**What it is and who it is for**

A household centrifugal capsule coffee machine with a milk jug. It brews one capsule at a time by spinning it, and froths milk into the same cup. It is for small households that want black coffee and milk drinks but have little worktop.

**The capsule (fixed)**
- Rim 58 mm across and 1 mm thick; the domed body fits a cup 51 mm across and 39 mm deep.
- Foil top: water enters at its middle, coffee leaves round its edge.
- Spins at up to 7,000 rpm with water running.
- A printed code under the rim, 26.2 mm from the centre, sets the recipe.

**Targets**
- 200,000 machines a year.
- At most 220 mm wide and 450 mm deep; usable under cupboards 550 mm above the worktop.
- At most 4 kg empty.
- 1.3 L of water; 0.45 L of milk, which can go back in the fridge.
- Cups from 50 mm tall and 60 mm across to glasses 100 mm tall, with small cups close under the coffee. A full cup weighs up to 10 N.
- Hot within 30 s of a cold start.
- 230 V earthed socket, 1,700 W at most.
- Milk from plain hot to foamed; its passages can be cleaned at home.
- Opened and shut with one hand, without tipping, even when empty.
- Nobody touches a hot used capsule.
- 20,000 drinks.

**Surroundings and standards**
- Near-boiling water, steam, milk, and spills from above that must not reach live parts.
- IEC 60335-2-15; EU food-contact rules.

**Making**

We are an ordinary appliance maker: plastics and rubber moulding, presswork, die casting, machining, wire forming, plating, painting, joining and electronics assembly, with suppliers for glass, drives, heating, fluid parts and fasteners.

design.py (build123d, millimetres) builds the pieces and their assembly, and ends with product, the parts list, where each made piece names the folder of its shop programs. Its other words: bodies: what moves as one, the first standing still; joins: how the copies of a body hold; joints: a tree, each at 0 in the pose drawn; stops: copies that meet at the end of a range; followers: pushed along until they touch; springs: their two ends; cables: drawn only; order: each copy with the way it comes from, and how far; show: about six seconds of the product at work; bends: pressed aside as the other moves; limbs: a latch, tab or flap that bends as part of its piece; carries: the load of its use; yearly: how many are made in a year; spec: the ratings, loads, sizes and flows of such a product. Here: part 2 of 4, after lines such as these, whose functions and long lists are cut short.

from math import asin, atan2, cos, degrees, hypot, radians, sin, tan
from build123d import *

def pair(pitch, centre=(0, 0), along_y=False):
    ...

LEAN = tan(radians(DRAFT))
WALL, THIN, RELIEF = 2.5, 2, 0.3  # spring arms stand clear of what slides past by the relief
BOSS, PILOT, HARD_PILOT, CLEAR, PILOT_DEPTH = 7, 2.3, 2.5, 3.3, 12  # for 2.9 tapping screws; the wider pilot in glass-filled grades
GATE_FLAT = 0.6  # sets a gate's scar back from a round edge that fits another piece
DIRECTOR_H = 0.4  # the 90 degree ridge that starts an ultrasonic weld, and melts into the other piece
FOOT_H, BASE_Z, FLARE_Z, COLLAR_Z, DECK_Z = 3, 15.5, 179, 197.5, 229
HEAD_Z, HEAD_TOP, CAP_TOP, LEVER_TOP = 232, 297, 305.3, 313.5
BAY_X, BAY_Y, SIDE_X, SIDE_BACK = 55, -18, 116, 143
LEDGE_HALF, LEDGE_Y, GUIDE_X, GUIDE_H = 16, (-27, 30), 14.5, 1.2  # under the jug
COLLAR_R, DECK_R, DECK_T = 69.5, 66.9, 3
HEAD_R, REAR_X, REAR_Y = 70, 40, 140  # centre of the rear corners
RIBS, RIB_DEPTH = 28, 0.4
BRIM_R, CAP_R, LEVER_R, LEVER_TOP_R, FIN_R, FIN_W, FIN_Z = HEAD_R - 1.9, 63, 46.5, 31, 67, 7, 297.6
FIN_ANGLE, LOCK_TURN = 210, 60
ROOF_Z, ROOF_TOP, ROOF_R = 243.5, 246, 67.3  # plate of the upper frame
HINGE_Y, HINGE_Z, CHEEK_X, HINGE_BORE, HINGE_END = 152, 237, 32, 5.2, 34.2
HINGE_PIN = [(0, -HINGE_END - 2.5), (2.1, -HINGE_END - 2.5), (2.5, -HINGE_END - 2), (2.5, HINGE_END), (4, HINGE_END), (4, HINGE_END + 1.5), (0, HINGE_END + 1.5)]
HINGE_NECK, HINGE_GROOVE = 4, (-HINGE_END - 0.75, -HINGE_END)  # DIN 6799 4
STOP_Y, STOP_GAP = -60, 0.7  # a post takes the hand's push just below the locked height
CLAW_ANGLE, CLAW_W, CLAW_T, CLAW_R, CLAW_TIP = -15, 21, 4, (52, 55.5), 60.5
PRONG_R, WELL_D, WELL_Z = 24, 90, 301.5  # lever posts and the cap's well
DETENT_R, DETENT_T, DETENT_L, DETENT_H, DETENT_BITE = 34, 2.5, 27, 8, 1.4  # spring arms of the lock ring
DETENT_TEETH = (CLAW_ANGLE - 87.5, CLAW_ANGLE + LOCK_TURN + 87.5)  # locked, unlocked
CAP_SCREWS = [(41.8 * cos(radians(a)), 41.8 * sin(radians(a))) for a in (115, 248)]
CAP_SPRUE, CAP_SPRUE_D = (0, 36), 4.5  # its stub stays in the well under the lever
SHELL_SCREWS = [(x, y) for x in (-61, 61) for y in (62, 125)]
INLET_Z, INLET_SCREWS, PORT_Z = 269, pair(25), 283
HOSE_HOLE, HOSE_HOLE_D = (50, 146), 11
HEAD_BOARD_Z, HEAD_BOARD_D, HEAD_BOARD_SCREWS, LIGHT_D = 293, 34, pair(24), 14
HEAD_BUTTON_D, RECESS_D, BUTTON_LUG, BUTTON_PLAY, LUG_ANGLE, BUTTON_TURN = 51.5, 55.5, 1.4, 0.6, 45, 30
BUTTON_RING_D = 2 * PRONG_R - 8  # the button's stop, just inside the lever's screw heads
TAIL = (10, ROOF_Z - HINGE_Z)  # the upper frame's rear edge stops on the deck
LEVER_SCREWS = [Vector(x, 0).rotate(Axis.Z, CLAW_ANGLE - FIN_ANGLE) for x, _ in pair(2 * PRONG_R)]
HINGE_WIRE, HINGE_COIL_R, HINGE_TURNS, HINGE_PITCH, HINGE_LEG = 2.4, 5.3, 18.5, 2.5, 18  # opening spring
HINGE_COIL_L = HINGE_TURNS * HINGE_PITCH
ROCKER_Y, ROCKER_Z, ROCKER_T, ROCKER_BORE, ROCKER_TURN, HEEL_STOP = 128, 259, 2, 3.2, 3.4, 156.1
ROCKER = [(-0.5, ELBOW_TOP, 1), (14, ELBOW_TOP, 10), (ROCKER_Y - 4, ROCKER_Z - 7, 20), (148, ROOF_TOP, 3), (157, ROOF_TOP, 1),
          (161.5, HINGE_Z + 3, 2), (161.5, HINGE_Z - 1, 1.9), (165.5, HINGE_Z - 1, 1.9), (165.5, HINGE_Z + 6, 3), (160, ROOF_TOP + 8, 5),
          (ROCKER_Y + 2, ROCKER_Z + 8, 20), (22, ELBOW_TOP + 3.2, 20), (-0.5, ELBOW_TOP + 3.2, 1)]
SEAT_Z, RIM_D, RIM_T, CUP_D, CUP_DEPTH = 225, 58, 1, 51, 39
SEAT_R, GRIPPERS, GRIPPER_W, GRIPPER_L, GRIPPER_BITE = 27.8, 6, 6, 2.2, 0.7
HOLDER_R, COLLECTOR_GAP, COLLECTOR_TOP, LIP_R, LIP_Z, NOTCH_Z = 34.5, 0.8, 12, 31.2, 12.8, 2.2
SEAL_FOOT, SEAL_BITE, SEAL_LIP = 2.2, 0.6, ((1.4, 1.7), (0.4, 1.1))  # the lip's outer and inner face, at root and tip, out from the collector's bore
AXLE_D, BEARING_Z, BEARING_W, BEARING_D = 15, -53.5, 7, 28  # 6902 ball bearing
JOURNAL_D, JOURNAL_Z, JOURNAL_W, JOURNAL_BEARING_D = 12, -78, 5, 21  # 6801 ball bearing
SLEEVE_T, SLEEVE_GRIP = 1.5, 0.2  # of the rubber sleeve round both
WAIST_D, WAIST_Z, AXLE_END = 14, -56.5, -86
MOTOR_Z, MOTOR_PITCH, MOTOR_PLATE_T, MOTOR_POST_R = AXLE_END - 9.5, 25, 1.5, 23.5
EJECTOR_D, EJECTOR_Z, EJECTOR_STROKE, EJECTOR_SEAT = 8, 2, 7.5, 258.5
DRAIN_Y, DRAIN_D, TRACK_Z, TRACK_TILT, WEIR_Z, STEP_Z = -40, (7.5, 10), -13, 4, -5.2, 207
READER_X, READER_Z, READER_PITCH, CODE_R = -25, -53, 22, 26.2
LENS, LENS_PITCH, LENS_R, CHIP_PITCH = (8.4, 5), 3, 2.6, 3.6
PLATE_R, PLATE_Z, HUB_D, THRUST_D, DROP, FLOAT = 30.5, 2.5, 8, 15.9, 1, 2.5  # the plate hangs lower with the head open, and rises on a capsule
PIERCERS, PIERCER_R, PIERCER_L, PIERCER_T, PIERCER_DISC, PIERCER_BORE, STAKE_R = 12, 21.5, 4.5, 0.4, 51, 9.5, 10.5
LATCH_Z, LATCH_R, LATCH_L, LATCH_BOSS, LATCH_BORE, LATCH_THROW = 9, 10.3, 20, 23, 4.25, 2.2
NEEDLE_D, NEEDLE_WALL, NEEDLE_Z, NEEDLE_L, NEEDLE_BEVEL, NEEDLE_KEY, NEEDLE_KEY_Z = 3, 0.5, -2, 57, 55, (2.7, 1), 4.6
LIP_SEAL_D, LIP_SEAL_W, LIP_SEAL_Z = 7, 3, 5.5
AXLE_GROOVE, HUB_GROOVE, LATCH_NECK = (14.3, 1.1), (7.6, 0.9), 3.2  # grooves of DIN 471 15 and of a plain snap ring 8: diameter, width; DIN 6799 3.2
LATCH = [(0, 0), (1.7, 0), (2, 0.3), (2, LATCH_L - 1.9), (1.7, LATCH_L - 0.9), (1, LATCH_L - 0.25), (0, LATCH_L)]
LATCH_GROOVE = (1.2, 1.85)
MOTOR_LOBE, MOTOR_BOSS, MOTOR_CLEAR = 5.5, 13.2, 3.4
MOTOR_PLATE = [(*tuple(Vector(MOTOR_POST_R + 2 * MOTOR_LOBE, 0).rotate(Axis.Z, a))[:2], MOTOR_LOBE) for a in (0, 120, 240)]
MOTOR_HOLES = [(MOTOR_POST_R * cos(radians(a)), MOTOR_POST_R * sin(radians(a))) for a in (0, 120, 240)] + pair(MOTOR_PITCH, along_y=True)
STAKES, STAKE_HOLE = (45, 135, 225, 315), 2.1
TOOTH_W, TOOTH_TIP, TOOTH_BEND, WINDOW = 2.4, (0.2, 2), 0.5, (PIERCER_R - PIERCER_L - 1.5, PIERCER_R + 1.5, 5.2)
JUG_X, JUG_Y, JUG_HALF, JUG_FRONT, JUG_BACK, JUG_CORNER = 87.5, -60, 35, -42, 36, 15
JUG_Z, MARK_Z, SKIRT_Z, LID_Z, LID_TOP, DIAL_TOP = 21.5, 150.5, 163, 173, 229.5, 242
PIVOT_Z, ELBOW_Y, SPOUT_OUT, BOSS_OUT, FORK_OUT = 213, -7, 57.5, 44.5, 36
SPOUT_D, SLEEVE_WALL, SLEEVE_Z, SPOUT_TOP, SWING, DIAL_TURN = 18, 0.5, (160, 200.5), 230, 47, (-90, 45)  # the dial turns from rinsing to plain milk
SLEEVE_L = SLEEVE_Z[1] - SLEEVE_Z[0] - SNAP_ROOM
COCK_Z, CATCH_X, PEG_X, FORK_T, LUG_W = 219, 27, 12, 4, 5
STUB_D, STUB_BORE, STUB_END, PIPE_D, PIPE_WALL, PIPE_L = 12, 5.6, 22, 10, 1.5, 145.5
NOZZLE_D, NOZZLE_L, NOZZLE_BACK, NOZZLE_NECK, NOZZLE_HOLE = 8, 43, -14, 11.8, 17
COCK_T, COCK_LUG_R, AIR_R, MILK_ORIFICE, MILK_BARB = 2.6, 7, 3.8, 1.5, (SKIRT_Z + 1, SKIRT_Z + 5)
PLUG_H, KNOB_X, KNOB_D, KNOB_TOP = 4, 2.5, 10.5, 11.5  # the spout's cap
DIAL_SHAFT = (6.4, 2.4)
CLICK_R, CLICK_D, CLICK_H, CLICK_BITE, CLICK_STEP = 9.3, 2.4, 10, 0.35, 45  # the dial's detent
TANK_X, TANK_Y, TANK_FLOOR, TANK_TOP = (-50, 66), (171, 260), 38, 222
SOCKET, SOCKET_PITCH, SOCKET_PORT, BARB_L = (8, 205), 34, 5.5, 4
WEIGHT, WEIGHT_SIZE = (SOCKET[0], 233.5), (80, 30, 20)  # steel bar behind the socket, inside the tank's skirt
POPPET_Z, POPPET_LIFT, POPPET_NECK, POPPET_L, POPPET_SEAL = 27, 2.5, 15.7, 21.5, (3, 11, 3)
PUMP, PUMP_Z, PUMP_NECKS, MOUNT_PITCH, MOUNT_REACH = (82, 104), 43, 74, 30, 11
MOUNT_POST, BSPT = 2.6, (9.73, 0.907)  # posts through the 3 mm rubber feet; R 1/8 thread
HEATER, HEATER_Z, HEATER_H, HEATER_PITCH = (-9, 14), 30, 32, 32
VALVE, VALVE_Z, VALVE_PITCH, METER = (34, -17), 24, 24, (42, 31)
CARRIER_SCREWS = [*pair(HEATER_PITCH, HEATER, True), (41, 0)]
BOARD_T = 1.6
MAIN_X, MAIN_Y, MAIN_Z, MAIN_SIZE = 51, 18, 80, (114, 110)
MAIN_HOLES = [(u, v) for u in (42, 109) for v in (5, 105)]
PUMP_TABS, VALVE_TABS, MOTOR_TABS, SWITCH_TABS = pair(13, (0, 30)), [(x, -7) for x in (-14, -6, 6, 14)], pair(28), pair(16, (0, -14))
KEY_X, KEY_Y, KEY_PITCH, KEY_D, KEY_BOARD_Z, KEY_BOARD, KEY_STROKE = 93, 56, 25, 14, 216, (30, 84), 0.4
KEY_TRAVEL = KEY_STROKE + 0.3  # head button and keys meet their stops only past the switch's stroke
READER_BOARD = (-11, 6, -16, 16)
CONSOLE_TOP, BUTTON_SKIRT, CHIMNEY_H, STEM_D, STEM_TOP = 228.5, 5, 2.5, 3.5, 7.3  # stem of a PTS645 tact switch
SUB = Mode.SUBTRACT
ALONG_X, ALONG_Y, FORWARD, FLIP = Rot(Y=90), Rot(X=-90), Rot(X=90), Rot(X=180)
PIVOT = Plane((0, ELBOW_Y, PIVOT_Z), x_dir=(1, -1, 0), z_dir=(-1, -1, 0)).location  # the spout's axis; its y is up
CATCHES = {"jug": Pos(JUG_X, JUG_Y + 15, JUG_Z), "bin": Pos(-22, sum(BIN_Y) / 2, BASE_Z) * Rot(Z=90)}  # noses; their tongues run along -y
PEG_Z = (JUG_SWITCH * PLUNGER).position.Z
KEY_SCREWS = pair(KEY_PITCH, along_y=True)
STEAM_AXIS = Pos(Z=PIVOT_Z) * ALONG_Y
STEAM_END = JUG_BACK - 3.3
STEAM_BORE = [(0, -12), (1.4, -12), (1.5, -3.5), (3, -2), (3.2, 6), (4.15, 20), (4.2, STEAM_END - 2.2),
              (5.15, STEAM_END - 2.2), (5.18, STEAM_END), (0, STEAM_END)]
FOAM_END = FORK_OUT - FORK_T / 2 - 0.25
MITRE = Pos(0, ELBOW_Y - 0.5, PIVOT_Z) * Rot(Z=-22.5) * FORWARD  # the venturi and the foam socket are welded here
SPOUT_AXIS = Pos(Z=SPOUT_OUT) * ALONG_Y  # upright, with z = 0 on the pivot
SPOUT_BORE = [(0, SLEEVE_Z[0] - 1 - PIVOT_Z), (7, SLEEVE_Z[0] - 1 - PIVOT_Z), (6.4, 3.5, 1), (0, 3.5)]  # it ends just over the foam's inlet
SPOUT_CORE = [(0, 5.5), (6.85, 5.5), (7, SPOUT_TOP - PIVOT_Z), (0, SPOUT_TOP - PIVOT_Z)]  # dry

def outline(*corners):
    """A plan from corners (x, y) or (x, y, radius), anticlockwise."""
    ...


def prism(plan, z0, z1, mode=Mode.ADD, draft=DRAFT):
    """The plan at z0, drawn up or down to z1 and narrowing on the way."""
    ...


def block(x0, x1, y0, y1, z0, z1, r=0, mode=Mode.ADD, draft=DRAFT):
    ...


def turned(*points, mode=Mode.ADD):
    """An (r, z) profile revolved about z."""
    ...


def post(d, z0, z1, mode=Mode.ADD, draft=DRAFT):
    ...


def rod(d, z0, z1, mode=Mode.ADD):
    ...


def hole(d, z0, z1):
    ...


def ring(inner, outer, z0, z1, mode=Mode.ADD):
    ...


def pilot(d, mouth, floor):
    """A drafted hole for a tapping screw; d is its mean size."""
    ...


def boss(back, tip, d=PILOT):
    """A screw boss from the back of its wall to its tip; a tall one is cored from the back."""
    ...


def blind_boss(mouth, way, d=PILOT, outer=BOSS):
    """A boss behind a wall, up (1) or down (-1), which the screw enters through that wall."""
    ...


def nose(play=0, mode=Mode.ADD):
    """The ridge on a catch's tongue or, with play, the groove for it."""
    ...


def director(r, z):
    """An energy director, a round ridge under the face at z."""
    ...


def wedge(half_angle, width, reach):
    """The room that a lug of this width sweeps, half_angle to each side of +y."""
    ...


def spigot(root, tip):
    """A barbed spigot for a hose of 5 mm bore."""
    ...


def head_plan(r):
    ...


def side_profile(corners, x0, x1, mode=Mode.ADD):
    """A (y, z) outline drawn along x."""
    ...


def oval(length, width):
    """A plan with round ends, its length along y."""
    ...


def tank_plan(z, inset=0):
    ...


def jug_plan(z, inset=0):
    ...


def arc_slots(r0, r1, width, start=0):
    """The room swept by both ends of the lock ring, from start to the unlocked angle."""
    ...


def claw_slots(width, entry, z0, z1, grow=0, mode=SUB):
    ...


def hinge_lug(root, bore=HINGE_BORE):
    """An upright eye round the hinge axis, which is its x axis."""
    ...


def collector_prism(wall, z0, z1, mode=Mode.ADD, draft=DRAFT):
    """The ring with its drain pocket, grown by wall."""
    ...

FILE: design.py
def make_holder(stock=0):
    """Seats a 58 mm capsule rim, which overhangs a groove for the valve ring's grippers. The reader's beam runs straight up the
    clear wall, from its polished foot to the code under the rim. Two notches in the seat let rinsing water spin out, and mark
    each half turn for the reader. The bearing seats are turned after moulding."""
    r, floor, shoulder, groove, collar = CUP_D / 2, -CUP_DEPTH, BEARING_Z + BEARING_W, -GRIPPER_L - 0.4, JOURNAL_Z + JOURNAL_W
    with BuildPart() as holder:
        turned((0, shoulder), (8.5, shoulder), (8.6, floor - THIN), (r + 1.5, floor - THIN), (r + THIN, groove - 1.9), (31.5, groove - 1.9),
               (HOLDER_R, -2.5), (HOLDER_R, -0.7), (HOLDER_R - THIN, -0.7), (HOLDER_R - THIN, 0.2), (31.7, 0.2), (30.6, groove),
               (SEAT_R + 0.1, groove), (SEAT_R, 0), (r, 0), (r - 0.5, floor, 1), (0, floor))
        block(-SEAT_R - 1, SEAT_R + 1, -1.5, 1.5, 0, -1, mode=SUB, draft=0)
        if stock:
            post(AXLE_D + 2 * stock, shoulder, WAIST_Z)
            post(JOURNAL_D + 2 * stock, collar, AXLE_END)
        else:
            rod(AXLE_D + 0.02, shoulder, WAIST_Z)
            ring(AXLE_GROOVE[0], 16, BEARING_Z - AXLE_GROOVE[1], BEARING_Z, SUB)
            rod(JOURNAL_D + 0.02, collar, AXLE_END)
        post(WAIST_D, WAIST_Z, collar)
        post(8.8, AXLE_END, floor - THIN, SUB)
        block(-8, 8, -1.6, 1.6, AXLE_END, AXLE_END + 5, mode=SUB)
    return holder.part


def make_bearing_sleeve():
    """Squeezed between both lower bearings and their moulded pockets, it takes up the unbalance sideways and endways.
    Each bearing snaps past a lip onto its shoulder."""
    def seat(r, z, width):
        return [(r, z + width + 1.5), (r - 0.7, z + width + 0.5), (r - 0.7, z + width), (r, z + width), (r, z)]
    wide, narrow = ((d - SLEEVE_GRIP) / 2 for d in (BEARING_D, JOURNAL_BEARING_D))
    t = SLEEVE_T
    with BuildPart() as sleeve:
        turned((narrow - 1, JOURNAL_Z), (narrow - 1, JOURNAL_Z - t), (narrow + t, JOURNAL_Z - t), (narrow + t, BEARING_Z - t), (wide + t, BEARING_Z - t),
               (wide + t, BEARING_Z + BEARING_W + 1.5), *seat(wide, BEARING_Z, BEARING_W), (narrow + 0.5, BEARING_Z), (narrow, BEARING_Z - t),
               *seat(narrow, JOURNAL_Z, JOURNAL_W))
    return sleeve.part


def make_reader_lens():
    """Seals the well's floor. One lenslet focuses the laser on the capsule's rim, the other takes the light back to the sensor."""
    with BuildPart() as lens:
        prism(oval(*LENS), -WALL, 0, draft=0)
        prism(oval(LENS[0] + 2, LENS[1] + 2), -WALL, -WALL - 1, draft=0)
        with Locations([(x, y, -WALL - 1.4 + LENS_R) for x, y in pair(LENS_PITCH, along_y=True)]):
            Sphere(LENS_R, arc_size2=-45, align=None)
    return lens.part


def make_holder_ring():
    """Coffee leaves through its notches; the latch pins catch under its lip."""
    r = HOLDER_R - THIN
    with BuildPart() as lip:
        turned((r, -0.7), (HOLDER_R, -0.7), (HOLDER_R, NOTCH_Z), (HOLDER_R - 0.2, LIP_Z + THIN, 1),
               (LIP_R, LIP_Z + THIN, 0.8), (LIP_R, LIP_Z), (r - 0.15, LIP_Z))
        director(r + THIN / 2, -0.7)
        with PolarLocations(r + 1, 12, 15):
            block(-3, 3, -3, 3, -0.7 - DIRECTOR_H, NOTCH_Z, mode=SUB)
    return lip.part


def make_coupling():
    """Its blade lies loose in the slot of the holder's axle, so that the motor only turns it; its bore takes the flat of the motor's shaft."""
    with BuildPart() as coupling:
        post(8, 0, -6)
        post(13, 0, -THIN)
        block(-6, 6, -1.1, 1.1, 0, 4.5)
        post(5.8, 0, 5)
        prism(d_shape(3.12, 1.1), -6, 4, SUB, draft=0)
    return coupling.part


def d_shape(d, flat):
    with BuildSketch() as shape:
        Circle(d / 2)
        with Locations((0, flat)):
            Rectangle(d, d, align=(Align.CENTER, Align.MIN), mode=SUB)
    return shape.face()


def make_motor_plate():
    with BuildPart() as plate:
        prism(outline(*MOTOR_PLATE), 0, MOTOR_PLATE_T, draft=0)
        hole(MOTOR_BOSS, 0, MOTOR_PLATE_T)
        with Locations(MOTOR_HOLES):
            hole(MOTOR_CLEAR, 0, MOTOR_PLATE_T)
    return plate.part


# Brewing unit, upper half

def make_upper_frame():
    with BuildPart() as frame:
        prism(head_plan(ROOF_R), ROOF_Z, ROOF_TOP, draft=0)
        block(-80, 80, HINGE_Y + TAIL[0], 180, ROOF_Z, ROOF_TOP, mode=SUB, draft=0)
        block(-80, 80, -80, GATE_FLAT - ROOF_R, ROOF_Z, ROOF_TOP, mode=SUB, draft=0)
        block(-46, 46, HINGE_Y + TAIL[0] - THIN, HINGE_Y + TAIL[0], ROOF_TOP, ROOF_TOP + 10)  # shuts the back of the head
        post(99, ROOF_Z, ROOF_Z - 7)  # splash skirt
        post(95, ROOF_Z - 7, ROOF_Z, SUB)
        block(-8.7, 8.7, -48, DRAIN_Y, ROOF_Z - SEAL_FOOT, ROOF_Z, draft=0)  # joins the groove's wall squarely to the skirt
        for wall, mode in ((THIN + 1.2, Mode.ADD), (THIN - 0.15, SUB), (0.15, Mode.ADD), (-1.2, SUB)):  # groove for the collector's seal
            collector_prism(wall, ROOF_Z - SEAL_FOOT, ROOF_Z, mode, draft=0)
        ring(32, 35.6, ROOF_TOP, ROOF_TOP + 3)  # journal of the lock ring
        post(21.5, ROOF_TOP, INLET_Z)
        with Locations(INLET_SCREWS):
            boss(ROOF_Z, INLET_Z, HARD_PILOT)
        post(16.6, INLET_Z, ROOF_TOP + 7, SUB)
        hole(16.2, ROOF_TOP - DROP, ROOF_TOP + 7)  # the 688 ball bearing floats here, so that the plate centres on the capsule
        hole(13, ROOF_Z, ROOF_TOP)
        with Locations(CAP_SCREWS):
            boss(ROOF_Z, WELL_Z - WALL, HARD_PILOT)
        with Locations(SHELL_SCREWS):
            blind_boss(ROOF_TOP, -1, HARD_PILOT)
        with Locations((0, STOP_Y)):  # its tip centres the head on the deck
            post(9, ROOF_Z, DECK_Z + STOP_GAP)
            turned((0, DECK_Z - 2), (1.4, DECK_Z - 2), (2.2, DECK_Z - 0.5), (2.25, DECK_Z + STOP_GAP), (0, DECK_Z + STOP_GAP))
            post(5, ROOF_TOP, DECK_Z + STOP_GAP + 1.5, SUB)
        with Locations([Rot(Z=a) * Pos(DETENT_R + 1.8 - DETENT_BITE, 0) for a in DETENT_TEETH]):  # for the lock ring's detents
            prism(outline((0, 0), (2, -2), (3.2, -2), (3.2, 2), (2, 2)), ROOF_TOP, ROOF_TOP + DETENT_H)
        for x, _ in pair(2 * CHEEK_X - 9):
            block(x - 1, x + 1, 56, HINGE_Y + 9, ROOF_TOP, ROOF_TOP + 9)
            with Locations(Pos(x, HINGE_Y, HINGE_Z) * FLIP):
                add(hinge_lug(ROOF_Z - HINGE_Z))
        claw_slots(CLAW_W - 0.3, CLAW_W - 0.3, ROOF_Z, ROOF_TOP)
        with Locations(HOSE_HOLE):
            hole(HOSE_HOLE_D, ROOF_Z, ROOF_TOP)
        # pivot, side guides and slot of the ejector lever
        with Locations([(x, y, ROCKER_Z) for x, y in pair(ROCKER_T + 4.5, (0, ROCKER_Y))]):
            add(hinge_lug(ROCKER_Z - ROOF_TOP, 3))
        with Locations((-5.15, 53), (5.15, 63)):
            block(-4, 4, -1.2, 1.2, ROOF_TOP, PORT_Z - 2)
        block(-ROCKER_T, ROCKER_T, HINGE_Y + 3.5, 170, ROOF_TOP + 11, ROOF_Z, mode=SUB)
    return frame.part


def make_ejector_lever():
    """Flat; its x and y are the machine's y and z."""
    with BuildPart() as lever:
        prism(outline(*ROCKER), 0, ROCKER_T, draft=0)
        with Locations((ROCKER_Y, ROCKER_Z)):
            hole(ROCKER_BORE, 0, ROCKER_T)
    return lever.part

def make_hinge_pin():
    with BuildPart() as pin:
        turned(*HINGE_PIN)
        ring(HINGE_NECK, 6, *HINGE_GROOVE, SUB)
    return pin.part

def make_lid_plate(blank=False, stock=0):
    """The blank's pegs are not yet staked over the piercer ring, which keeps the valve ring in. The needle's seal is pressed in,
    and can be changed, through that ring's bore. The hub is turned after moulding."""
    z, top, shoulder = PLATE_Z, PLATE_Z + THIN, ROOF_TOP - SEAT_Z
    with BuildPart() as plate:
        turned((0, z), (24.6, z), (24.6, top), (29, top), (29, z), (PLATE_R, z), (PLATE_R - 0.1, top + THIN),
               (LATCH_BOSS - 0.2, top + THIN), (LATCH_BOSS - 0.7, top), (6.4, top), (6.35, top + 2.5), (5.25, top + 5.5), (5.1, shoulder), (0, shoulder))
        if stock:
            post(HUB_D + 2 * stock, shoulder, shoulder + 8)
        else:
            rod(HUB_D + 0.02, shoulder, shoulder + 8)
            ring(HUB_GROOVE[0], 9, shoulder + 5, shoulder + 5 + HUB_GROOVE[1], SUB)
        with PolarLocations(0, 2):
            block(LATCH_BOSS, PLATE_R - 0.6, -3.8, 3.8, top + THIN - 1, LATCH_Z + 3.6)
            block(4, LATCH_R + 0.05, -1, 1, top, LATCH_Z + 2)
            with Locations(Pos(Z=LATCH_Z) * ALONG_X):
                hole(LATCH_BORE, LATCH_BOSS - 1, PLATE_R + 1)
        with PolarLocations(STAKE_R, len(STAKES), STAKES[0]):
            rod(2, z, z - PIERCER_T - (2.05 if blank else 0))
            if not blank:
                rod(3.2, z - PIERCER_T, z - PIERCER_T - 0.8)
        post(4.1, shoulder + 8, z, SUB)
        post(EJECTOR_D + 1.2, z, LIP_SEAL_Z, SUB)
        hole(LIP_SEAL_D, LIP_SEAL_Z, LIP_SEAL_Z + LIP_SEAL_W)
    return plate.part


def make_piercer_ring():
    t, r, (point, root) = PIERCER_T, PIERCER_R, TOOTH_TIP
    with BuildPart() as tooth:
        with BuildSketch(Plane.XZ):
            with BuildLine():
                FilletPolyline((WINDOW[1], t / 2), (r - TOOTH_BEND - t / 2, t / 2), (r - TOOTH_BEND - t / 2, -PIERCER_L), radius=TOOTH_BEND + t / 2)
            trace(line_width=t)
        extrude(amount=TOOTH_W / 2, both=True)
        flank = [(point, -PIERCER_L), (TOOTH_W / 2, -root), (TOOTH_W / 2, 1)]
        side_profile([*flank, *[(-y, z) for y, z in reversed(flank)]], 0, 30, Mode.INTERSECT)
    with BuildPart() as piercers:
        with BuildSketch():
            Circle(PIERCER_DISC / 2)
            Circle(PIERCER_BORE / 2, mode=SUB)
            with PolarLocations(STAKE_R, len(STAKES), STAKES[0]):
                Circle(STAKE_HOLE / 2, mode=SUB)
            with PolarLocations((WINDOW[0] + WINDOW[1]) / 2, PIERCERS):
                Rectangle(WINDOW[1] - WINDOW[0], WINDOW[2], mode=SUB)
        extrude(amount=t)
        with PolarLocations(0, PIERCERS):
            add(tooth.part)
    return piercers.part


def make_valve_ring():
    """The preload spring presses it on the capsule's rim, or on the bare seat, which carries the plate round; the spinning coffee lifts it.
    Its soft grippers snap under the rim and take the capsule up with the head."""
    rim, hook, back = RIM_D / 2 + 0.1, -RIM_T - 0.1, PLATE_R - 0.3
    with BuildPart() as grippers:
        turned((28, 0.5), (rim, 0.5), (rim, hook), (rim - GRIPPER_BITE, hook - 0.3), (rim - GRIPPER_BITE, hook - 0.5), (rim + 0.3, -GRIPPER_L),
               (back, -GRIPPER_L), (back, PLATE_Z), (28, PLATE_Z))
        with BuildSketch(Plane.XY.offset(-GRIPPER_L)):
            with PolarLocations(rim, GRIPPERS):
                Rectangle(6, GRIPPER_W)
        extrude(amount=GRIPPER_L + PLATE_Z, mode=Mode.INTERSECT)
    with BuildPart() as valve:
        turned((25.7, 0, 0.8), (28.3, 0, 0.4), (28.3, PLATE_Z), (29.1, PLATE_Z), (29.1, PLATE_Z + THIN), (24.5, PLATE_Z + THIN), (24.5, PLATE_Z), (25.7, PLATE_Z))
        add(grippers.part)
    return valve.part


def make_latch_pin():
    with BuildPart() as pin:
        turned(*LATCH)
        ring(LATCH_NECK, 5, *LATCH_GROOVE, SUB)
    return pin.part


def make_thrust_ring():
    with BuildPart() as thrust:
        prism(d_shape(THRUST_D, THRUST_D / 2 - GATE_FLAT), 0, THIN, draft=0)
        hole(12, 0, THIN)
    return thrust.part


def make_inlet():
    """Caps the preload spring and ends the plate's float. The needle slides in its guide, and the ejector spring stands in its well."""
    bottom, seat = ROOF_TOP + 8 + FLOAT - INLET_Z, EJECTOR_SEAT - INLET_Z
    with BuildPart() as inlet:
        with BuildSketch():
            Circle(10.5)
            SlotOverall(32, 8)
        extrude(amount=WALL)
        post(12, 0, bottom)
        post(9.7, WALL, seat, SUB)
        post(5.8, seat, seat + 5.5)
        hole(NEEDLE_D + 0.15, bottom, 0)
        with Locations(INLET_SCREWS):
            hole(CLEAR, 0, WALL)
    return inlet.part


def make_ejector():
    """A disc moulded round the needle; it pushes the spent capsule out of the grippers and off the piercers."""
    with BuildPart() as ejector:
        post(EJECTOR_D, EJECTOR_Z, EJECTOR_Z + 2.2)
        with Locations((0, 0, NEEDLE_Z)):
            add(make_needle(bore=False), mode=SUB)
    return ejector.part


def make_needle(bore=True):
    """Its groove keys the ejector. The bevel faces up when the head is open, so that the capsule slides off."""
    with BuildPart() as needle:
        ring(NEEDLE_D - 2 * NEEDLE_WALL if bore else 0, NEEDLE_D, -3, NEEDLE_L)
        split(bisect_by=Plane(Rot(X=-NEEDLE_BEVEL)))
        ring(NEEDLE_KEY[0], NEEDLE_D + 1, NEEDLE_KEY_Z, NEEDLE_KEY_Z + NEEDLE_KEY[1], SUB)
    return needle.part


def make_lock_ring():
    """Two claws along x, which pull under the lower frame's deck, two posts for the lever, and a detent's spring arm for each end of its turn.
    A drum takes the lever's torque; two gussets brace the claws and keep the ring down under the cap.
    Its seat, its detents and the claws' tracks under the deck get food-grade silicone grease with PTFE, so that the lever doesn't tip the machine."""
    top, catch, half, drum, roof = ROOF_TOP + 3, DECK_Z - DECK_T, CLAW_W / 2, PORT_Z - 10.5, WELL_Z - WALL - 0.3
    with BuildPart() as feet:
        post(2 * CLAW_TIP, catch - CLAW_T, catch)
        block(-70, 70, -half + 1, half - 1, catch - CLAW_T, catch, mode=Mode.INTERSECT)
        with PolarLocations(0, 2):  # ramps
            side_profile([(-half, catch - 1.3), (0, catch), (-half, catch)], 0, 70, SUB)
    with BuildPart() as gusset:
        block(-1.3, 1.3, PRONG_R, CLAW_R[1], top, roof)
        side_profile([(PRONG_R, top), (CLAW_R[1] - 1.5, top), (PRONG_R + 9, roof), (PRONG_R, roof)], -2, 2, Mode.INTERSECT)
    y = -DETENT_R
    detent = outline((-2.5, y), (-1.8, y), (0, y - 1.8), (1.8, y), (DETENT_L + 3, y), (DETENT_L + 3, y + 14),
                     (DETENT_L, y + 14), (DETENT_L, y + DETENT_T), (-2.5, y + DETENT_T))
    with BuildPart() as lock:
        post(2 * CLAW_R[1], catch - CLAW_T, top)
        block(-70, 70, -half, half, catch - CLAW_T, top, mode=Mode.INTERSECT)
        add(feet.part)
        post(2 * CLAW_R[0], catch - CLAW_T, ROOF_TOP, SUB)
        block(DETENT_L, DETENT_L + 12, y, -y, ROOF_TOP, top, 3)
        arm = prism(detent, ROOF_TOP + RELIEF, ROOF_TOP + DETENT_H)
        mirror(arm, Plane.XZ)
        post(2 * PRONG_R + 2.4, ROOF_TOP, drum)
        post(2 * PRONG_R - 2.4, drum, top, SUB)
        with PolarLocations(0, 2, 90):
            add(gusset.part)
        with Locations(pair(2 * PRONG_R)):
            post(11.5, top, WELL_Z + 0.5, draft=1)
            post(7.5, ROOF_TOP, WELL_Z - PILOT_DEPTH - 1, SUB, draft=1)
            pilot(PILOT, WELL_Z + 0.5, WELL_Z + 0.5 - PILOT_DEPTH)
        hole(36, ROOF_TOP, top)
    return lock.part


# Head

def swing_room():
    """Cut from the shell's back, so that the head can open"""
    return side_profile([(HINGE_Y + 6, HEAD_Z), (HINGE_Y + 19, HEAD_Z), (HINGE_Y + 19, HEAD_Z + 28), (HINGE_Y + 13.5, HEAD_Z + 27)], -80, 80, Mode.PRIVATE)


def make_head_shell():
    pitch, r, ledge = (HEAD_TOP - HEAD_Z - 1) / RIBS, HEAD_R, ROOF_TOP + WALL
    ribs = [(r - depth, HEAD_Z + (k + part) * pitch) for k in range(RIBS)
            for depth, part in ((0, 0.25), (0, 0.7), (RIB_DEPTH, 1))]
    with BuildPart() as shell:
        section = outline((r - 2.3, HEAD_Z), (r, HEAD_Z), *ribs, (r - RIB_DEPTH, HEAD_TOP - 0.4), (r - 0.8, HEAD_TOP), (r - 1.7, HEAD_TOP),
                          (r - 1.7, HEAD_TOP - THIN), (r - 2.8, HEAD_TOP - THIN), (r - 3.3, ledge), (r - 6, ledge), (r - 6, ROOF_TOP), (r - 2.5, ROOF_TOP))
        sweep(Plane.XZ * section, head_plan(r).outer_wire())
        with Locations(SHELL_SCREWS):
            rod(10, ROOF_TOP, ledge)
            hole(CLEAR, ROOF_TOP, ledge)
        add(swing_room(), mode=SUB)
    return shell.part


def cap_form(inset=0):
    with BuildPart() as form:
        loft([head_plan(CAP_R - inset / 4).translate((0, 0, HEAD_TOP - inset)), head_plan(LEVER_R - inset / 4).translate((0, 0, CAP_TOP - inset))], ruled=True)
    return form.part


def make_head_cap():
    floor = WELL_Z - WALL
    with BuildPart() as cap:
        prism(head_plan(BRIM_R), HEAD_TOP - THIN, HEAD_TOP, draft=0)
        add(cap_form())
        add(cap_form(THIN), mode=SUB)
        post(WELL_D + 2 * THIN, CAP_TOP - 1.2, floor)  # well under the lever
        post(WELL_D, CAP_TOP, WELL_Z, SUB)
        extrude(arc_slots(PRONG_R - 5.7, PRONG_R + 5.7, 11.4).translate((0, 0, floor)), WALL, mode=SUB)
        hole(LIGHT_D, floor, WELL_Z)
        with Locations(CAP_SPRUE):
            post(CAP_SPRUE_D, WELL_Z, CAP_TOP, draft=2)
        with Locations(CAP_SCREWS):
            hole(CLEAR, floor, WELL_Z)
        with Locations(HEAD_BOARD_SCREWS):
            post(BOSS, floor, HEAD_BOARD_Z)
            hole(PILOT, HEAD_BOARD_Z, WELL_Z)
    return cap.part


def lever_clearance():
    return turned((0, HEAD_TOP), (CAP_R + 2.4, HEAD_TOP), (LEVER_R + 0.8, CAP_TOP + 0.4), (0, CAP_TOP + 0.4), mode=Mode.PRIVATE)


def lever_windows():
    """Under the three lugs that keep the head button in"""
    with BuildPart() as windows:
        with PolarLocations(RECESS_D / 2, 3, LUG_ANGLE):
            block(-2.5, 0, -4, 4, WELL_Z, LEVER_TOP - BUTTON_SKIRT + 1.5)
    return windows.part


def make_lever():
    """Its fin points along x."""
    z, floor = CAP_TOP + 0.4, WELL_Z + 0.5
    with BuildPart() as lever:
        block(20, FIN_R, -FIN_W / 2, FIN_W / 2, FIN_Z, LEVER_TOP, 2)
        add(lever_clearance(), mode=SUB)
        turned((0, z), (LEVER_R, z), (LEVER_R, z + 0.5), (LEVER_TOP_R, LEVER_TOP), (0, LEVER_TOP))
        turned((0, z), (LEVER_R - 3.5, z), (LEVER_TOP_R + 0.5, LEVER_TOP - WALL), (0, LEVER_TOP - WALL), mode=SUB)
        block(LEVER_TOP_R + 2, FIN_R - THIN, -1.5, 1.5, HEAD_TOP, LEVER_TOP - THIN, 1, SUB)
        post(RECESS_D + 2 * THIN, LEVER_TOP - 1, floor)  # recess for the button
        post(RECESS_D, LEVER_TOP, floor + WALL, SUB)
        lug = LEVER_TOP - BUTTON_SKIRT + 1.5
        with PolarLocations(RECESS_D / 2, 3, LUG_ANGLE):
            block(-BUTTON_LUG, 0.3, -3, 3, lug, lug + THIN)
        add(lever_windows(), mode=SUB)
        hole(LIGHT_D, floor, floor + WALL)
        with Locations(LEVER_SCREWS):
            hole(CLEAR, floor, floor + WALL)
    return lever.part


def stem_socket(top):
    """A post, from a cap's underside down over the stem of a tact switch whose board lies at z = 0."""
    post(6.3, top, 4.5)
    hole(STEM_D - 0.09, 4.5, STEM_TOP)
    post(2.4, STEM_TOP, top, SUB)


def make_head_button():
    """Goes in as a bayonet; its notches then lie outside the sweep of the lever's lugs. A ring lands on the lever's floor
    past the switch's stroke and takes the hand that shuts the head; it is wide, so that a finger off the middle still works the switch"""
    r, top, stop = HEAD_BUTTON_D / 2, LEVER_TOP - 0.3 - HEAD_BOARD_Z, WELL_Z + 0.5 + WALL + KEY_TRAVEL - HEAD_BOARD_Z
    rim, flange = top - BUTTON_SKIRT, RECESS_D / 2 - BUTTON_PLAY
    with BuildPart() as cap:
        turned((0, top - THIN), (r - 1.5, top - THIN), (r - 1.4, rim), (flange - 0.5, rim), (flange, rim + 0.5), (flange, rim + 1.5),
               (r, rim + 1.5), (r - 0.1, top, 0.8), (0, top))
        post(BUTTON_RING_D, top - THIN, stop)
        post(BUTTON_RING_D - 2.6, stop, top - THIN, SUB)
        stem_socket(top - THIN)
        with PolarLocations(r, 3, FIN_ANGLE + LUG_ANGLE - BUTTON_TURN):
            block(0.02, 2, -3.6, 3.6, rim, top - THIN, mode=SUB, draft=0)
    return cap.part


def make_key():
    """Its skirt sheds spills past the console's chimney, on which it lands past the switch's stroke"""
    skirt, under = CONSOLE_TOP + 0.8 - KEY_BOARD_Z, CONSOLE_TOP + CHIMNEY_H + KEY_TRAVEL - KEY_BOARD_Z
    with BuildPart() as key:
        turned((0, under), (KEY_D / 2 - 1.5, under), (KEY_D / 2 - 1.4, skirt), (KEY_D / 2, skirt), (KEY_D / 2 - 0.1, under + 1.6, 0.8), (0, under + 1.6))
        stem_socket(under)
    return key.part


# Milk jug

def make_jug():
    with BuildPart() as jug:
        prism(jug_plan(LID_Z), LID_Z, JUG_Z)
        fillet(jug.edges().group_by(Axis.Z)[0], 3)
        with BuildPart(mode=SUB) as room:
            prism(jug_plan(LID_Z, THIN), LID_Z, JUG_Z + 3)
            fillet(room.edges().group_by(Axis.Z)[0], 2)
        with Locations(pair(20, (0, JUG_FRONT + (LID_TOP - MARK_Z) * LEAN))):  # the fill mark
            block(-3, 3, -1, 0.2, MARK_Z - 0.4, MARK_Z + 0.4, mode=SUB, draft=0)
        with Locations(Pos(-JUG_X, -JUG_Y) * CATCHES["jug"]):
            nose(0.1, SUB)
        for x in (-GUIDE_X, GUIDE_X):  # grooves for the ledge's rails
            block(x - 1.4, x + 1.4, LEDGE_Y[0] + 4.5, JUG_BACK + 2, JUG_Z, JUG_Z + GUIDE_H + 0.2, 1.3, SUB)
    return jug.part


def make_jug_seal():
    """A band stretched round the lid's skirt, with two thin lips that bend against the jug"""
    with BuildPart() as seal:
        prism(jug_plan(LID_Z, 3.1), LID_Z, LID_Z - 6)
        for z in (LID_Z - 2, LID_Z - 5):
            prism(jug_plan(z, THIN - 0.3), z, z - 0.6, draft=0)
        prism(jug_plan(LID_Z, 4.1), LID_Z, LID_Z - 6, SUB)
    return seal.part


def spout_opening():
    """About the spout's axis: the hole for its stub, with an arc for the lug that ends its swing"""
    with BuildPart() as opening:
        prism(wedge(SWING, LUG_W, 30), FORK_OUT, BOSS_OUT + 5, draft=0)
        rod(18.8, FORK_OUT, BOSS_OUT + 5, Mode.INTERSECT)
        rod(STUB_D + 0.4, FORK_OUT, BOSS_OUT + 5)
    return opening.part


def make_jug_lid(drilled=True):
    floor = LID_Z + THIN
    form = prism(jug_plan(LID_TOP), LID_TOP, LID_Z)
    groove = PIVOT * turned((8.6, 30), (11.6, 30), (11.9, BOSS_OUT), (8.3, BOSS_OUT)) - form
    with BuildPart() as lid:
        add(form)
        with Locations(PIVOT):
            turned((0, 25), (14, 25), (13.8, BOSS_OUT, 1), (0, BOSS_OUT))
        fillet(lid.edges(Select.NEW), 4)
        add(groove, mode=SUB)
        prism(jug_plan(LID_TOP, THIN + 0.2), LID_TOP, floor, SUB)
        prism(jug_plan(LID_TOP, 1.2), LID_TOP, LID_TOP - THIN, SUB, draft=0)
        prism(jug_plan(LID_Z, 3.9), LID_Z, SKIRT_Z)
        prism(jug_plan(LID_Z, 5.5), SKIRT_Z, LID_Z, SUB)
        add(PIVOT * spout_opening(), mode=SUB)
        # openings for the milk stub, the cover's catches (the jug's vents) and the steam nozzle, and the peg for the jug switch
        hole(8.2, LID_Z, floor)
        with PolarLocations(CATCH_X, 2):
            block(-2, 0.9, -4.3, 4.3, LID_Z, floor, mode=SUB, draft=0)
        if drilled:
            with Locations(Pos(0, JUG_BACK, PIVOT_Z) * ALONG_Y):
                hole(NOZZLE_D + 1, -4, 1)
        with Locations(Pos(PEG_X, JUG_BACK, PEG_Z) * ALONG_Y):
            post(4, -1, BAY_Y - JUG_Y - JUG_BACK + 3)
            with PolarLocations(0, 2, 0, 180):
                side_profile([(-4.3, -1), (4.3, -1), (1.6, 5.5), (-1.6, 5.5)], -0.9, 0.9)
    return lid.part


def make_lid_cover():
    """Snaps into the lid. Its catches hang below the lid's skirt, where thumb and finger pinch them open."""
    under = LID_TOP - THIN
    with BuildPart() as rib:  # only the last 30 mm of a catch bend
        side_profile([(0, under), (0, LID_Z + 10), (8, under)], -2, 2)
        block(-1, 1, -2, 9, under, LID_Z, mode=Mode.INTERSECT)
    with BuildPart() as cover:
        prism(jug_plan(LID_TOP, 1.35), under, LID_TOP, draft=0)
        hole(6.9, under, LID_TOP)
        with Locations((0, CLICK_R)):  # this peg springs into the dial's notches
            post(CLICK_D + 0.2, LID_TOP, LID_TOP + CLICK_H)
        with PolarLocations(CATCH_X, 2):
            block(-1.3, 1.3, -4.3, 4.3, under, SKIRT_Z - 10)
            add(Rot(Z=90) * rib.part)
            with Locations(Rot(Z=-90)):
                side_profile([(0, LID_Z - 4), (0.7, LID_Z - 4), (1.6, LID_Z - 1), (1.6, LID_Z), (0, LID_Z)], -3.5, 3.5)
        with Locations(Pos(0, ELBOW_Y) * Rot(Z=225) * Pos(FORK_OUT, 0)):
            block(-FORK_T / 2, FORK_T / 2, -8, 8, under, PIVOT_Z - 3)
            side_profile([(-4.6, PIVOT_Z - 4), (4.6, PIVOT_Z - 4), (4.45, PIVOT_Z + 4.5, 4), (-4.45, PIVOT_Z + 4.5, 4)], -3, 3, SUB)
        block(-1, 1, 14, 28, under, PIVOT_Z + 6)  # holds the venturi down
    return cover.part

def make_venturi():
    """Steam from the rear draws milk from below, through an orifice that sets its heat, and air from above"""
    tip, barb = MILK_BARB
    with BuildPart() as venturi:
        with Locations(STEAM_AXIS):
            turned((0, -12), (4.3, -12), (4.3, ELBOW_Y), (5, -2), (5, 6), (6, 14), (6, 29), (7, 30), (7, STEAM_END), (0, STEAM_END))
        post(9.8, PIVOT_Z, LID_Z + THIN)
        turned((0, tip), (3.4, tip), (4, barb - 0.5), (4, barb), (3.6, barb), (3.65, LID_Z - 0.5), (3.95, LID_Z - 0.5), (3.95, LID_Z + THIN), (0, LID_Z + THIN))
        post(13.6, PIVOT_Z, COCK_Z + 4.5)
        post(10.4, COCK_Z + 5, COCK_Z, SUB)
        prism(Rot(Z=180 + sum(DIAL_TURN) / 2) * wedge((DIAL_TURN[1] - DIAL_TURN[0]) / 2, 3, 40), COCK_Z + 5, COCK_Z, SUB)  # ends the dial's turn
        post(4.6, tip, PIVOT_Z - 5, SUB)
        hole(MILK_ORIFICE, PIVOT_Z - 5, PIVOT_Z)
        with Locations((0, AIR_R)):
            hole(1.2, PIVOT_Z, COCK_Z)
        with Locations(STEAM_AXIS):
            turned(*STEAM_BORE, mode=SUB)
        split(bisect_by=Plane(MITRE), keep=Keep.BOTTOM)
    return venturi.part


def make_foam_socket():
    """Leads the foam from the venturi to the spout's stub."""
    with BuildPart() as socket:
        turned((2.2, -3), (4.2, -3), (4.5, 17), (8, 20), (8.15, FOAM_END - 4.6), (8.7, FOAM_END - 3.6), (8.75, FOAM_END),
               (7.18, FOAM_END), (7.15, FOAM_END - 2.2), (6.25, FOAM_END - 2.2), (6.1, 21.5), (2.6, 19))
        split(bisect_by=Plane(PIVOT.inverse() * MITRE))
    return socket.part


def make_air_cock():
    """A spring holds it on the venturi's air hole, which a groove in its face opens from 0 to 0.2 mm2. At the rinsing click
    its flat bares the whole hole: the suction breaks, and hot water flushes the passages without drawing milk"""
    with BuildPart() as cock:
        with Locations(Rot(Z=100)):
            prism(d_shape(10, 3), COCK_T, 0, draft=0)
            with Locations(Pos(Z=-0.34) * Rot(X=3.7)):
                Torus(AIR_R, 0.5, mode=SUB)
        block(-1.5, 1.5, -COCK_LUG_R, -4.5, COCK_T, 0.4, draft=0)
        post(DIAL_SHAFT[0] + 0.2, COCK_T, LID_TOP + 0.5 - COCK_Z)
        prism(d_shape(*DIAL_SHAFT), LID_TOP + 0.5 - COCK_Z, 18)
        post(3, 18, THIN, SUB)
    return cock.part


def make_dial():
    h = DIAL_TOP - LID_TOP - 0.5
    with BuildPart() as dial:
        turned((0, h - THIN), (11.5, h - THIN), (12, 0), (14, 0), (13.3, h, 0.5), (0, h))
        post(10, h - THIN, 0)
        prism(d_shape(DIAL_SHAFT[0] - 0.08, DIAL_SHAFT[1] - 0.04), 0, h - THIN, SUB)
        ring(2 * (CLICK_R + CLICK_D / 2 - CLICK_BITE), 24, CLICK_H - 2.5, h - THIN)  # a notch for each click
        with PolarLocations(CLICK_R, 360 // CLICK_STEP):
            hole(CLICK_D + 0.12, CLICK_H - 2.5, h - THIN)
        with Locations(Rot(Z=12)):  # index groove
            side_profile([(-15, 0), (-13.2, 0), (-12.5, h), (-15, h)], -1.2, 1.2, SUB)
    return dial.part


def make_spout():
    """Turns about z; the tube hangs along -y."""
    tip, step, top = (z - PIVOT_Z for z in (*SLEEVE_Z, SPOUT_TOP))
    core = SPOUT_D / 2 - SLEEVE_WALL - 0.02
    with BuildPart() as spout:
        turned((0, STUB_END), (5.2, STUB_END), (STUB_D / 2 - 0.1, STUB_END + 1), (STUB_D / 2, FOAM_END - 2.5), (STUB_D / 2, BOSS_OUT + 0.1),
               (10.5, BOSS_OUT + 0.5), (10.5, BOSS_OUT + 2.5, 1.5), (4.8, BOSS_OUT + 3), (4.8, SPOUT_OUT - 4), (0, SPOUT_OUT - 4))
        ring(8.6, 13, FOAM_END, 2 * FORK_OUT - FOAM_END, SUB)
        block(-LUG_W / 2, LUG_W / 2, 4, 8.8, BOSS_OUT - 3.2, BOSS_OUT + 1, draft=0)  # ends the swing
        with Locations(SPOUT_AXIS):
            turned((0, tip - 1), (7, tip - 1), (core - 0.2, tip - 0.9), (core + 0.33, tip - 0.2), (core + 0.33, tip),
                   (core, tip), (core, step), (SPOUT_D / 2, step), (SPOUT_D / 2, top), (0, top))
            for room in (SPOUT_BORE, SPOUT_CORE):
                turned(*room, mode=SUB)
        post(STUB_BORE, STUB_END, SPOUT_OUT, SUB)
    return spout.part


def make_sleeve():
    with BuildPart() as sleeve:
        ring(SPOUT_D - 2 * SLEEVE_WALL, SPOUT_D, 0, SLEEVE_L)
    return sleeve.part


def make_spout_cap():
    with BuildPart() as cap:
        turned((0, -5), (6.7, -5), (6.98, -4), (7.03, 0), (SPOUT_D / 2, 0), (SPOUT_D / 2 - 0.05, PLUG_H, 0.5), (0, PLUG_H))
        director(SPOUT_D / 2 - 1, 0)
        with Locations((KNOB_X, 0)):
            rod(KNOB_D, PLUG_H, KNOB_TOP)
            with Locations([(0, 0, PLUG_H + 0.6 + 1.7 * k) for k in range(4)]):
                turned((4.5, 0.45), (5.3, -0.1), (5.3, 1), mode=SUB)
        post(11, -5, THIN, SUB)  # cored from below
        with Locations((2, 0)):
            post(5.5, THIN, KNOB_TOP - THIN, SUB)
    return cap.part


def make_suction_pipe():
    with BuildPart() as pipe:
        ring(PIPE_D - 2 * PIPE_WALL, PIPE_D, 0, PIPE_L)
    return pipe.part


def make_steam_nozzle():
    """Along z, from the back of the console's front wall; a push-in cartridge for 4 mm tube sits in its back"""
    shoulder = BAY_Y + WALL - JUG_Y - JUG_BACK + 0.2
    r, tip, back, neck = NOZZLE_D / 2, NOZZLE_L, NOZZLE_BACK, NOZZLE_NECK / 2
    with BuildPart() as nozzle:
        turned((0, back), (neck - 0.1, back), (neck, -THIN - 2.5), (neck + 0.6, -THIN - 1), (neck + 0.6, -THIN), (neck, -THIN),
               (neck, WALL + THIN), (8, WALL + THIN), (8, WALL + THIN + 1.5), (5.9, WALL + 2 * THIN), (5.85, shoulder),
               (r + 0.05, shoulder), (r - 0.1, shoulder + 12), (1.8, tip), (0, tip))
        turned((0, back), (4, back), (3.9, back + 10), (1.8, back + 10), (1.1, tip - 3), (0.6, tip - 2), (0.6, tip), (0, tip), mode=SUB)
    return nozzle.part


def make_nozzle_grommet():
    """Keeps the hot nozzle off the console's wall, and lets it shift and tilt to find the jug"""
    bore, waist, rim, front = NOZZLE_NECK / 2 - 0.15, NOZZLE_HOLE / 2 + 0.15, NOZZLE_HOLE / 2 + 1.2, WALL + THIN
    with BuildPart() as grommet:
        turned((bore, -THIN), (waist - 0.6, -THIN), (rim, -0.6), (rim, 0), (waist, 0), (waist, WALL), (rim + 1, WALL), (rim + 1, front, 0.8), (bore, front))
    return grommet.part


# Tank and water

def make_tank():
    floor = TANK_FLOOR + 2.2
    with BuildPart() as tank:
        prism(tank_plan(TANK_TOP), TANK_TOP, BASE_Z)
        prism(tank_plan(TANK_TOP, 2.2), TANK_TOP, floor, SUB)
        prism(tank_plan(BASE_Z, THIN), BASE_Z, TANK_FLOOR, SUB)
        with Locations((SOCKET[0], TANK_Y[0])):
            block(-6, 6, 0, 8, BASE_Z, BASE_Z + 11, mode=SUB)
        with Locations(SOCKET):
            turned((6, 24), (7.3, 24), (8, 25.5), (8.15, TANK_FLOOR), (5.85, TANK_FLOOR))
            hole(7, TANK_FLOOR, floor)
    return tank.part


def make_tank_lid():
    with BuildPart() as lid:
        prism(tank_plan(TANK_TOP), TANK_TOP, TANK_TOP + THIN)
        prism(tank_plan(TANK_TOP, 2.6), TANK_TOP, TANK_TOP - 6)
        prism(tank_plan(TANK_TOP, 4.2), TANK_TOP - 6, TANK_TOP, SUB)
    return lid.part


def make_poppet():
    barb = POPPET_NECK + POPPET_SEAL[2]
    with BuildPart() as poppet:
        rod(11.2, 0, 1.5)
        with PolarLocations(5.6, 3):
            hole(4, 0, 1.5)
        turned((0, 1.5), (2.2, 1.5), (2.2, POPPET_NECK), (2, POPPET_NECK), (2, barb),
               (2.5, barb), (2.5, barb + 0.5), (1.1, POPPET_L), (0, POPPET_L))
    return poppet.part


def make_poppet_seal():
    with BuildPart() as seal:
        ring(*POPPET_SEAL[:2], 0, POPPET_SEAL[2])
    return seal.part


def make_socket(blank=False):
    """Its pin lifts the tank's poppet. The blank's rim is not yet rolled in over the O-ring."""
    pin = POPPET_Z - BASE_Z
    with BuildPart() as socket:
        block(-SOCKET_PITCH / 2 - 4, SOCKET_PITCH / 2 + 4, -4.5, 4.5, 0, WALL, 2)
        post(23.5, 0, 20)
        with Locations(Pos(Z=SOCKET_PORT) * FORWARD):
            spigot(8, 26)
        turned((0, THIN), (8.2, THIN), (8.5, 16.5), (9.68, 16.5), (9.72, 20), (0, 20), mode=SUB)
        if blank:
            turned((9.72, 20), (10.74, 20), (10.72, 21), (9.74, 21))
        else:
            ring(17.2, 19.6, 19, 20)
        post(3.2, THIN, pin)
        with Locations(Pos(Z=SOCKET_PORT) * FORWARD):
            post(3.5, 26, 6, SUB)
        with Locations(pair(SOCKET_PITCH)):
            hole(CLEAR, 0, WALL)
    return socket.part


def make_weight():
    """Keeps the empty machine from tipping forwards. Its screws sit deep in stepped holes."""
    x, y, z = WEIGHT_SIZE
    with BuildPart() as weight:
        block(-x / 2, x / 2, -y / 2, y / 2, 0, z, draft=0)
        with Locations(pair(SOCKET_PITCH)):
            hole(CLEAR, 0, WALL)
            hole(BOSS + 1, WALL, z)
    return weight.part


def make_pump_mount():
    z = PUMP_Z - BASE_Z
    with BuildPart() as mount:
        with Locations(ALONG_Y):
            prism(outline((-14, 0), (-10, -z - 11, 9), (10, -z - 11, 9), (14, 0)), 0, 4.5, draft=0)
            with Locations((0, -z)):
                hole(12.6, 0, 4.5)
        block(-MOUNT_PITCH / 2 - 6, MOUNT_PITCH / 2 + 6, 0, MOUNT_REACH + 6, 0, 3, draft=0)
        with Locations(pair(MOUNT_PITCH, (0, MOUNT_REACH))):
            hole(6, 0, 3)
    return mount.part


def carrier_posts(wall):
    """Two posts under the thermoblock and two under the valve, or with wall the room inside them."""
    with BuildPart() as posts:
        for places, d, top in ((pair(HEATER_PITCH, HEATER), 14, HEATER_Z), (pair(VALVE_PITCH, VALVE), 12, VALVE_Z)):
            with Locations(places):
                post(d - 1.6 * wall, BASE_Z, top - wall)
    return posts.part


def make_heater_carrier():
    """Keeps the thermoblock and the steam valve off the base."""
    x, y = VALVE
    with BuildPart() as carrier:
        with Locations(HEATER):
            rod(HEATER_PITCH + 18, BASE_Z, BASE_Z + WALL)
        block(x - 26, x + 20, y - 8, y + 23, BASE_Z, BASE_Z + WALL, 5, draft=0)
        add(carrier_posts(0))
        add(carrier_posts(WALL), mode=SUB)
        for places, d in ((pair(HEATER_PITCH, HEATER), 4.5), (pair(VALVE_PITCH, VALVE), CLEAR)):
            with Locations(places):
                hole(d, BASE_Z, HEATER_Z)
        with Locations(CARRIER_SCREWS):
            blind_boss(BASE_Z, 1, HARD_PILOT)
    return carrier.part


# Boards, parts on top

def board(plan, holes):
    with BuildPart() as bare:
        prism(plan, 0, BOARD_T, draft=0)
        with Locations(holes):
            hole(3.2, 0, BOARD_T)
    return bare.part


def rounded(x0, x1, y0, y1):
    return outline((x0, y0, 2), (x1, y0, 2), (x1, y1, 2), (x0, y1, 2))


def make_main_board():
    return board(rounded(0, MAIN_SIZE[0], 0, MAIN_SIZE[1]), MAIN_HOLES)


def make_key_board():
    return board(rounded(-KEY_BOARD[0] / 2, KEY_BOARD[0] / 2, -KEY_BOARD[1] / 2, KEY_BOARD[1] / 2), KEY_SCREWS)


def make_head_board():
    return board(Face(Wire.make_circle(HEAD_BOARD_D / 2)), HEAD_BOARD_SCREWS)


def make_reader_board():
    return board(rounded(*READER_BOARD), pair(READER_PITCH, along_y=True))


# Bought parts and coil springs

def make_screw(d=2.9, length=9.5, head=5.5, point=2.3):
    with BuildPart() as screw:
        turned((0, -length), (d / 2 - point / 2, -length), (d / 2, -length + point), (d / 2, 0), (head / 2, 0), (head / 2, 0.25 * head), (0.33 * head, 0.43 * head), (0, 0.43 * head))
        with PolarLocations(0, 2, 0, 180):
            block(-0.25 * head, 0.25 * head, -0.3, 0.3, 0.2 * head, head, mode=SUB, draft=0)
    return screw.part


def make_o_ring(bore, cord):
    return Torus((bore + cord) / 2, cord / 2)


def make_clip(groove, outer, thick, gap):
    with BuildPart() as clip:
        ring(groove, outer, 0, thick)
        block(-gap / 2, gap / 2, -outer, 0, 0, thick, mode=SUB, draft=0)
    return clip.part


def make_coil(wire, outer, length):
    return ring(outer - 2 * wire, outer, 0, length)


def make_hinge_spring():
    """Wound about z, with both legs along -y."""
    with BuildPart() as spring:
        ring(2 * HINGE_COIL_R - HINGE_WIRE, 2 * HINGE_COIL_R + HINGE_WIRE, -HINGE_WIRE / 2, HINGE_COIL_L + HINGE_WIRE / 2)
        with Locations(Pos(HINGE_COIL_R, 0, 0) * FORWARD, Pos(-HINGE_COIL_R, 0, HINGE_COIL_L) * FORWARD):
            rod(HINGE_WIRE - 0.02, 0, HINGE_LEG)
    return spring.part


def make_motor():
    with BuildPart() as motor:
        turned((0, -50), (18, -50, 2), (18, 0, 1), (6.5, 0), (6.5, 2), (0, 2))
        hole(3.2, -10, 2)
        with Locations(pair(MOTOR_PITCH, along_y=True)):
            hole(3, -6, 0)
        with Locations(MOTOR_TABS):
            block(-0.25, 0.25, -1.4, 1.4, -50, -55, draft=0)
    return motor.part


def make_motor_shaft():
    with BuildPart() as shaft:
        rod(3.17, -10, 2.5)
        prism(d_shape(3.17, 1.12), 2.5, 13, draft=0)
    return shaft.part


def make_pump():
    """Along z from the inlet neck: 6.5 mm barb, 6.3 mm tabs, 1/8 inch BSPT outlet."""
    with BuildPart() as pump:
        turned((0, -6), (6.5, -6), (6.5, 0), (23.5, 0), (23.5, 50), (12, 50), (12, 66), (9, PUMP_NECKS),
               (6.5, PUMP_NECKS), (6.5, 90), (6.95, 90), (6.95, 102), (0, 102))
        spigot(-6, -20)
        block(-27, 27, -16, 16, 0, 50, 2, draft=0)
        block(-22, 22, 0, 32, 42, 50, draft=0)
        with Locations(PUMP_TABS):
            block(-3.15, 3.15, -0.4, 0.4, 33, 42, draft=0)
        hole(3.6, -20, 102)
        hole(BSPT[0], 93, 102)
    return pump.part
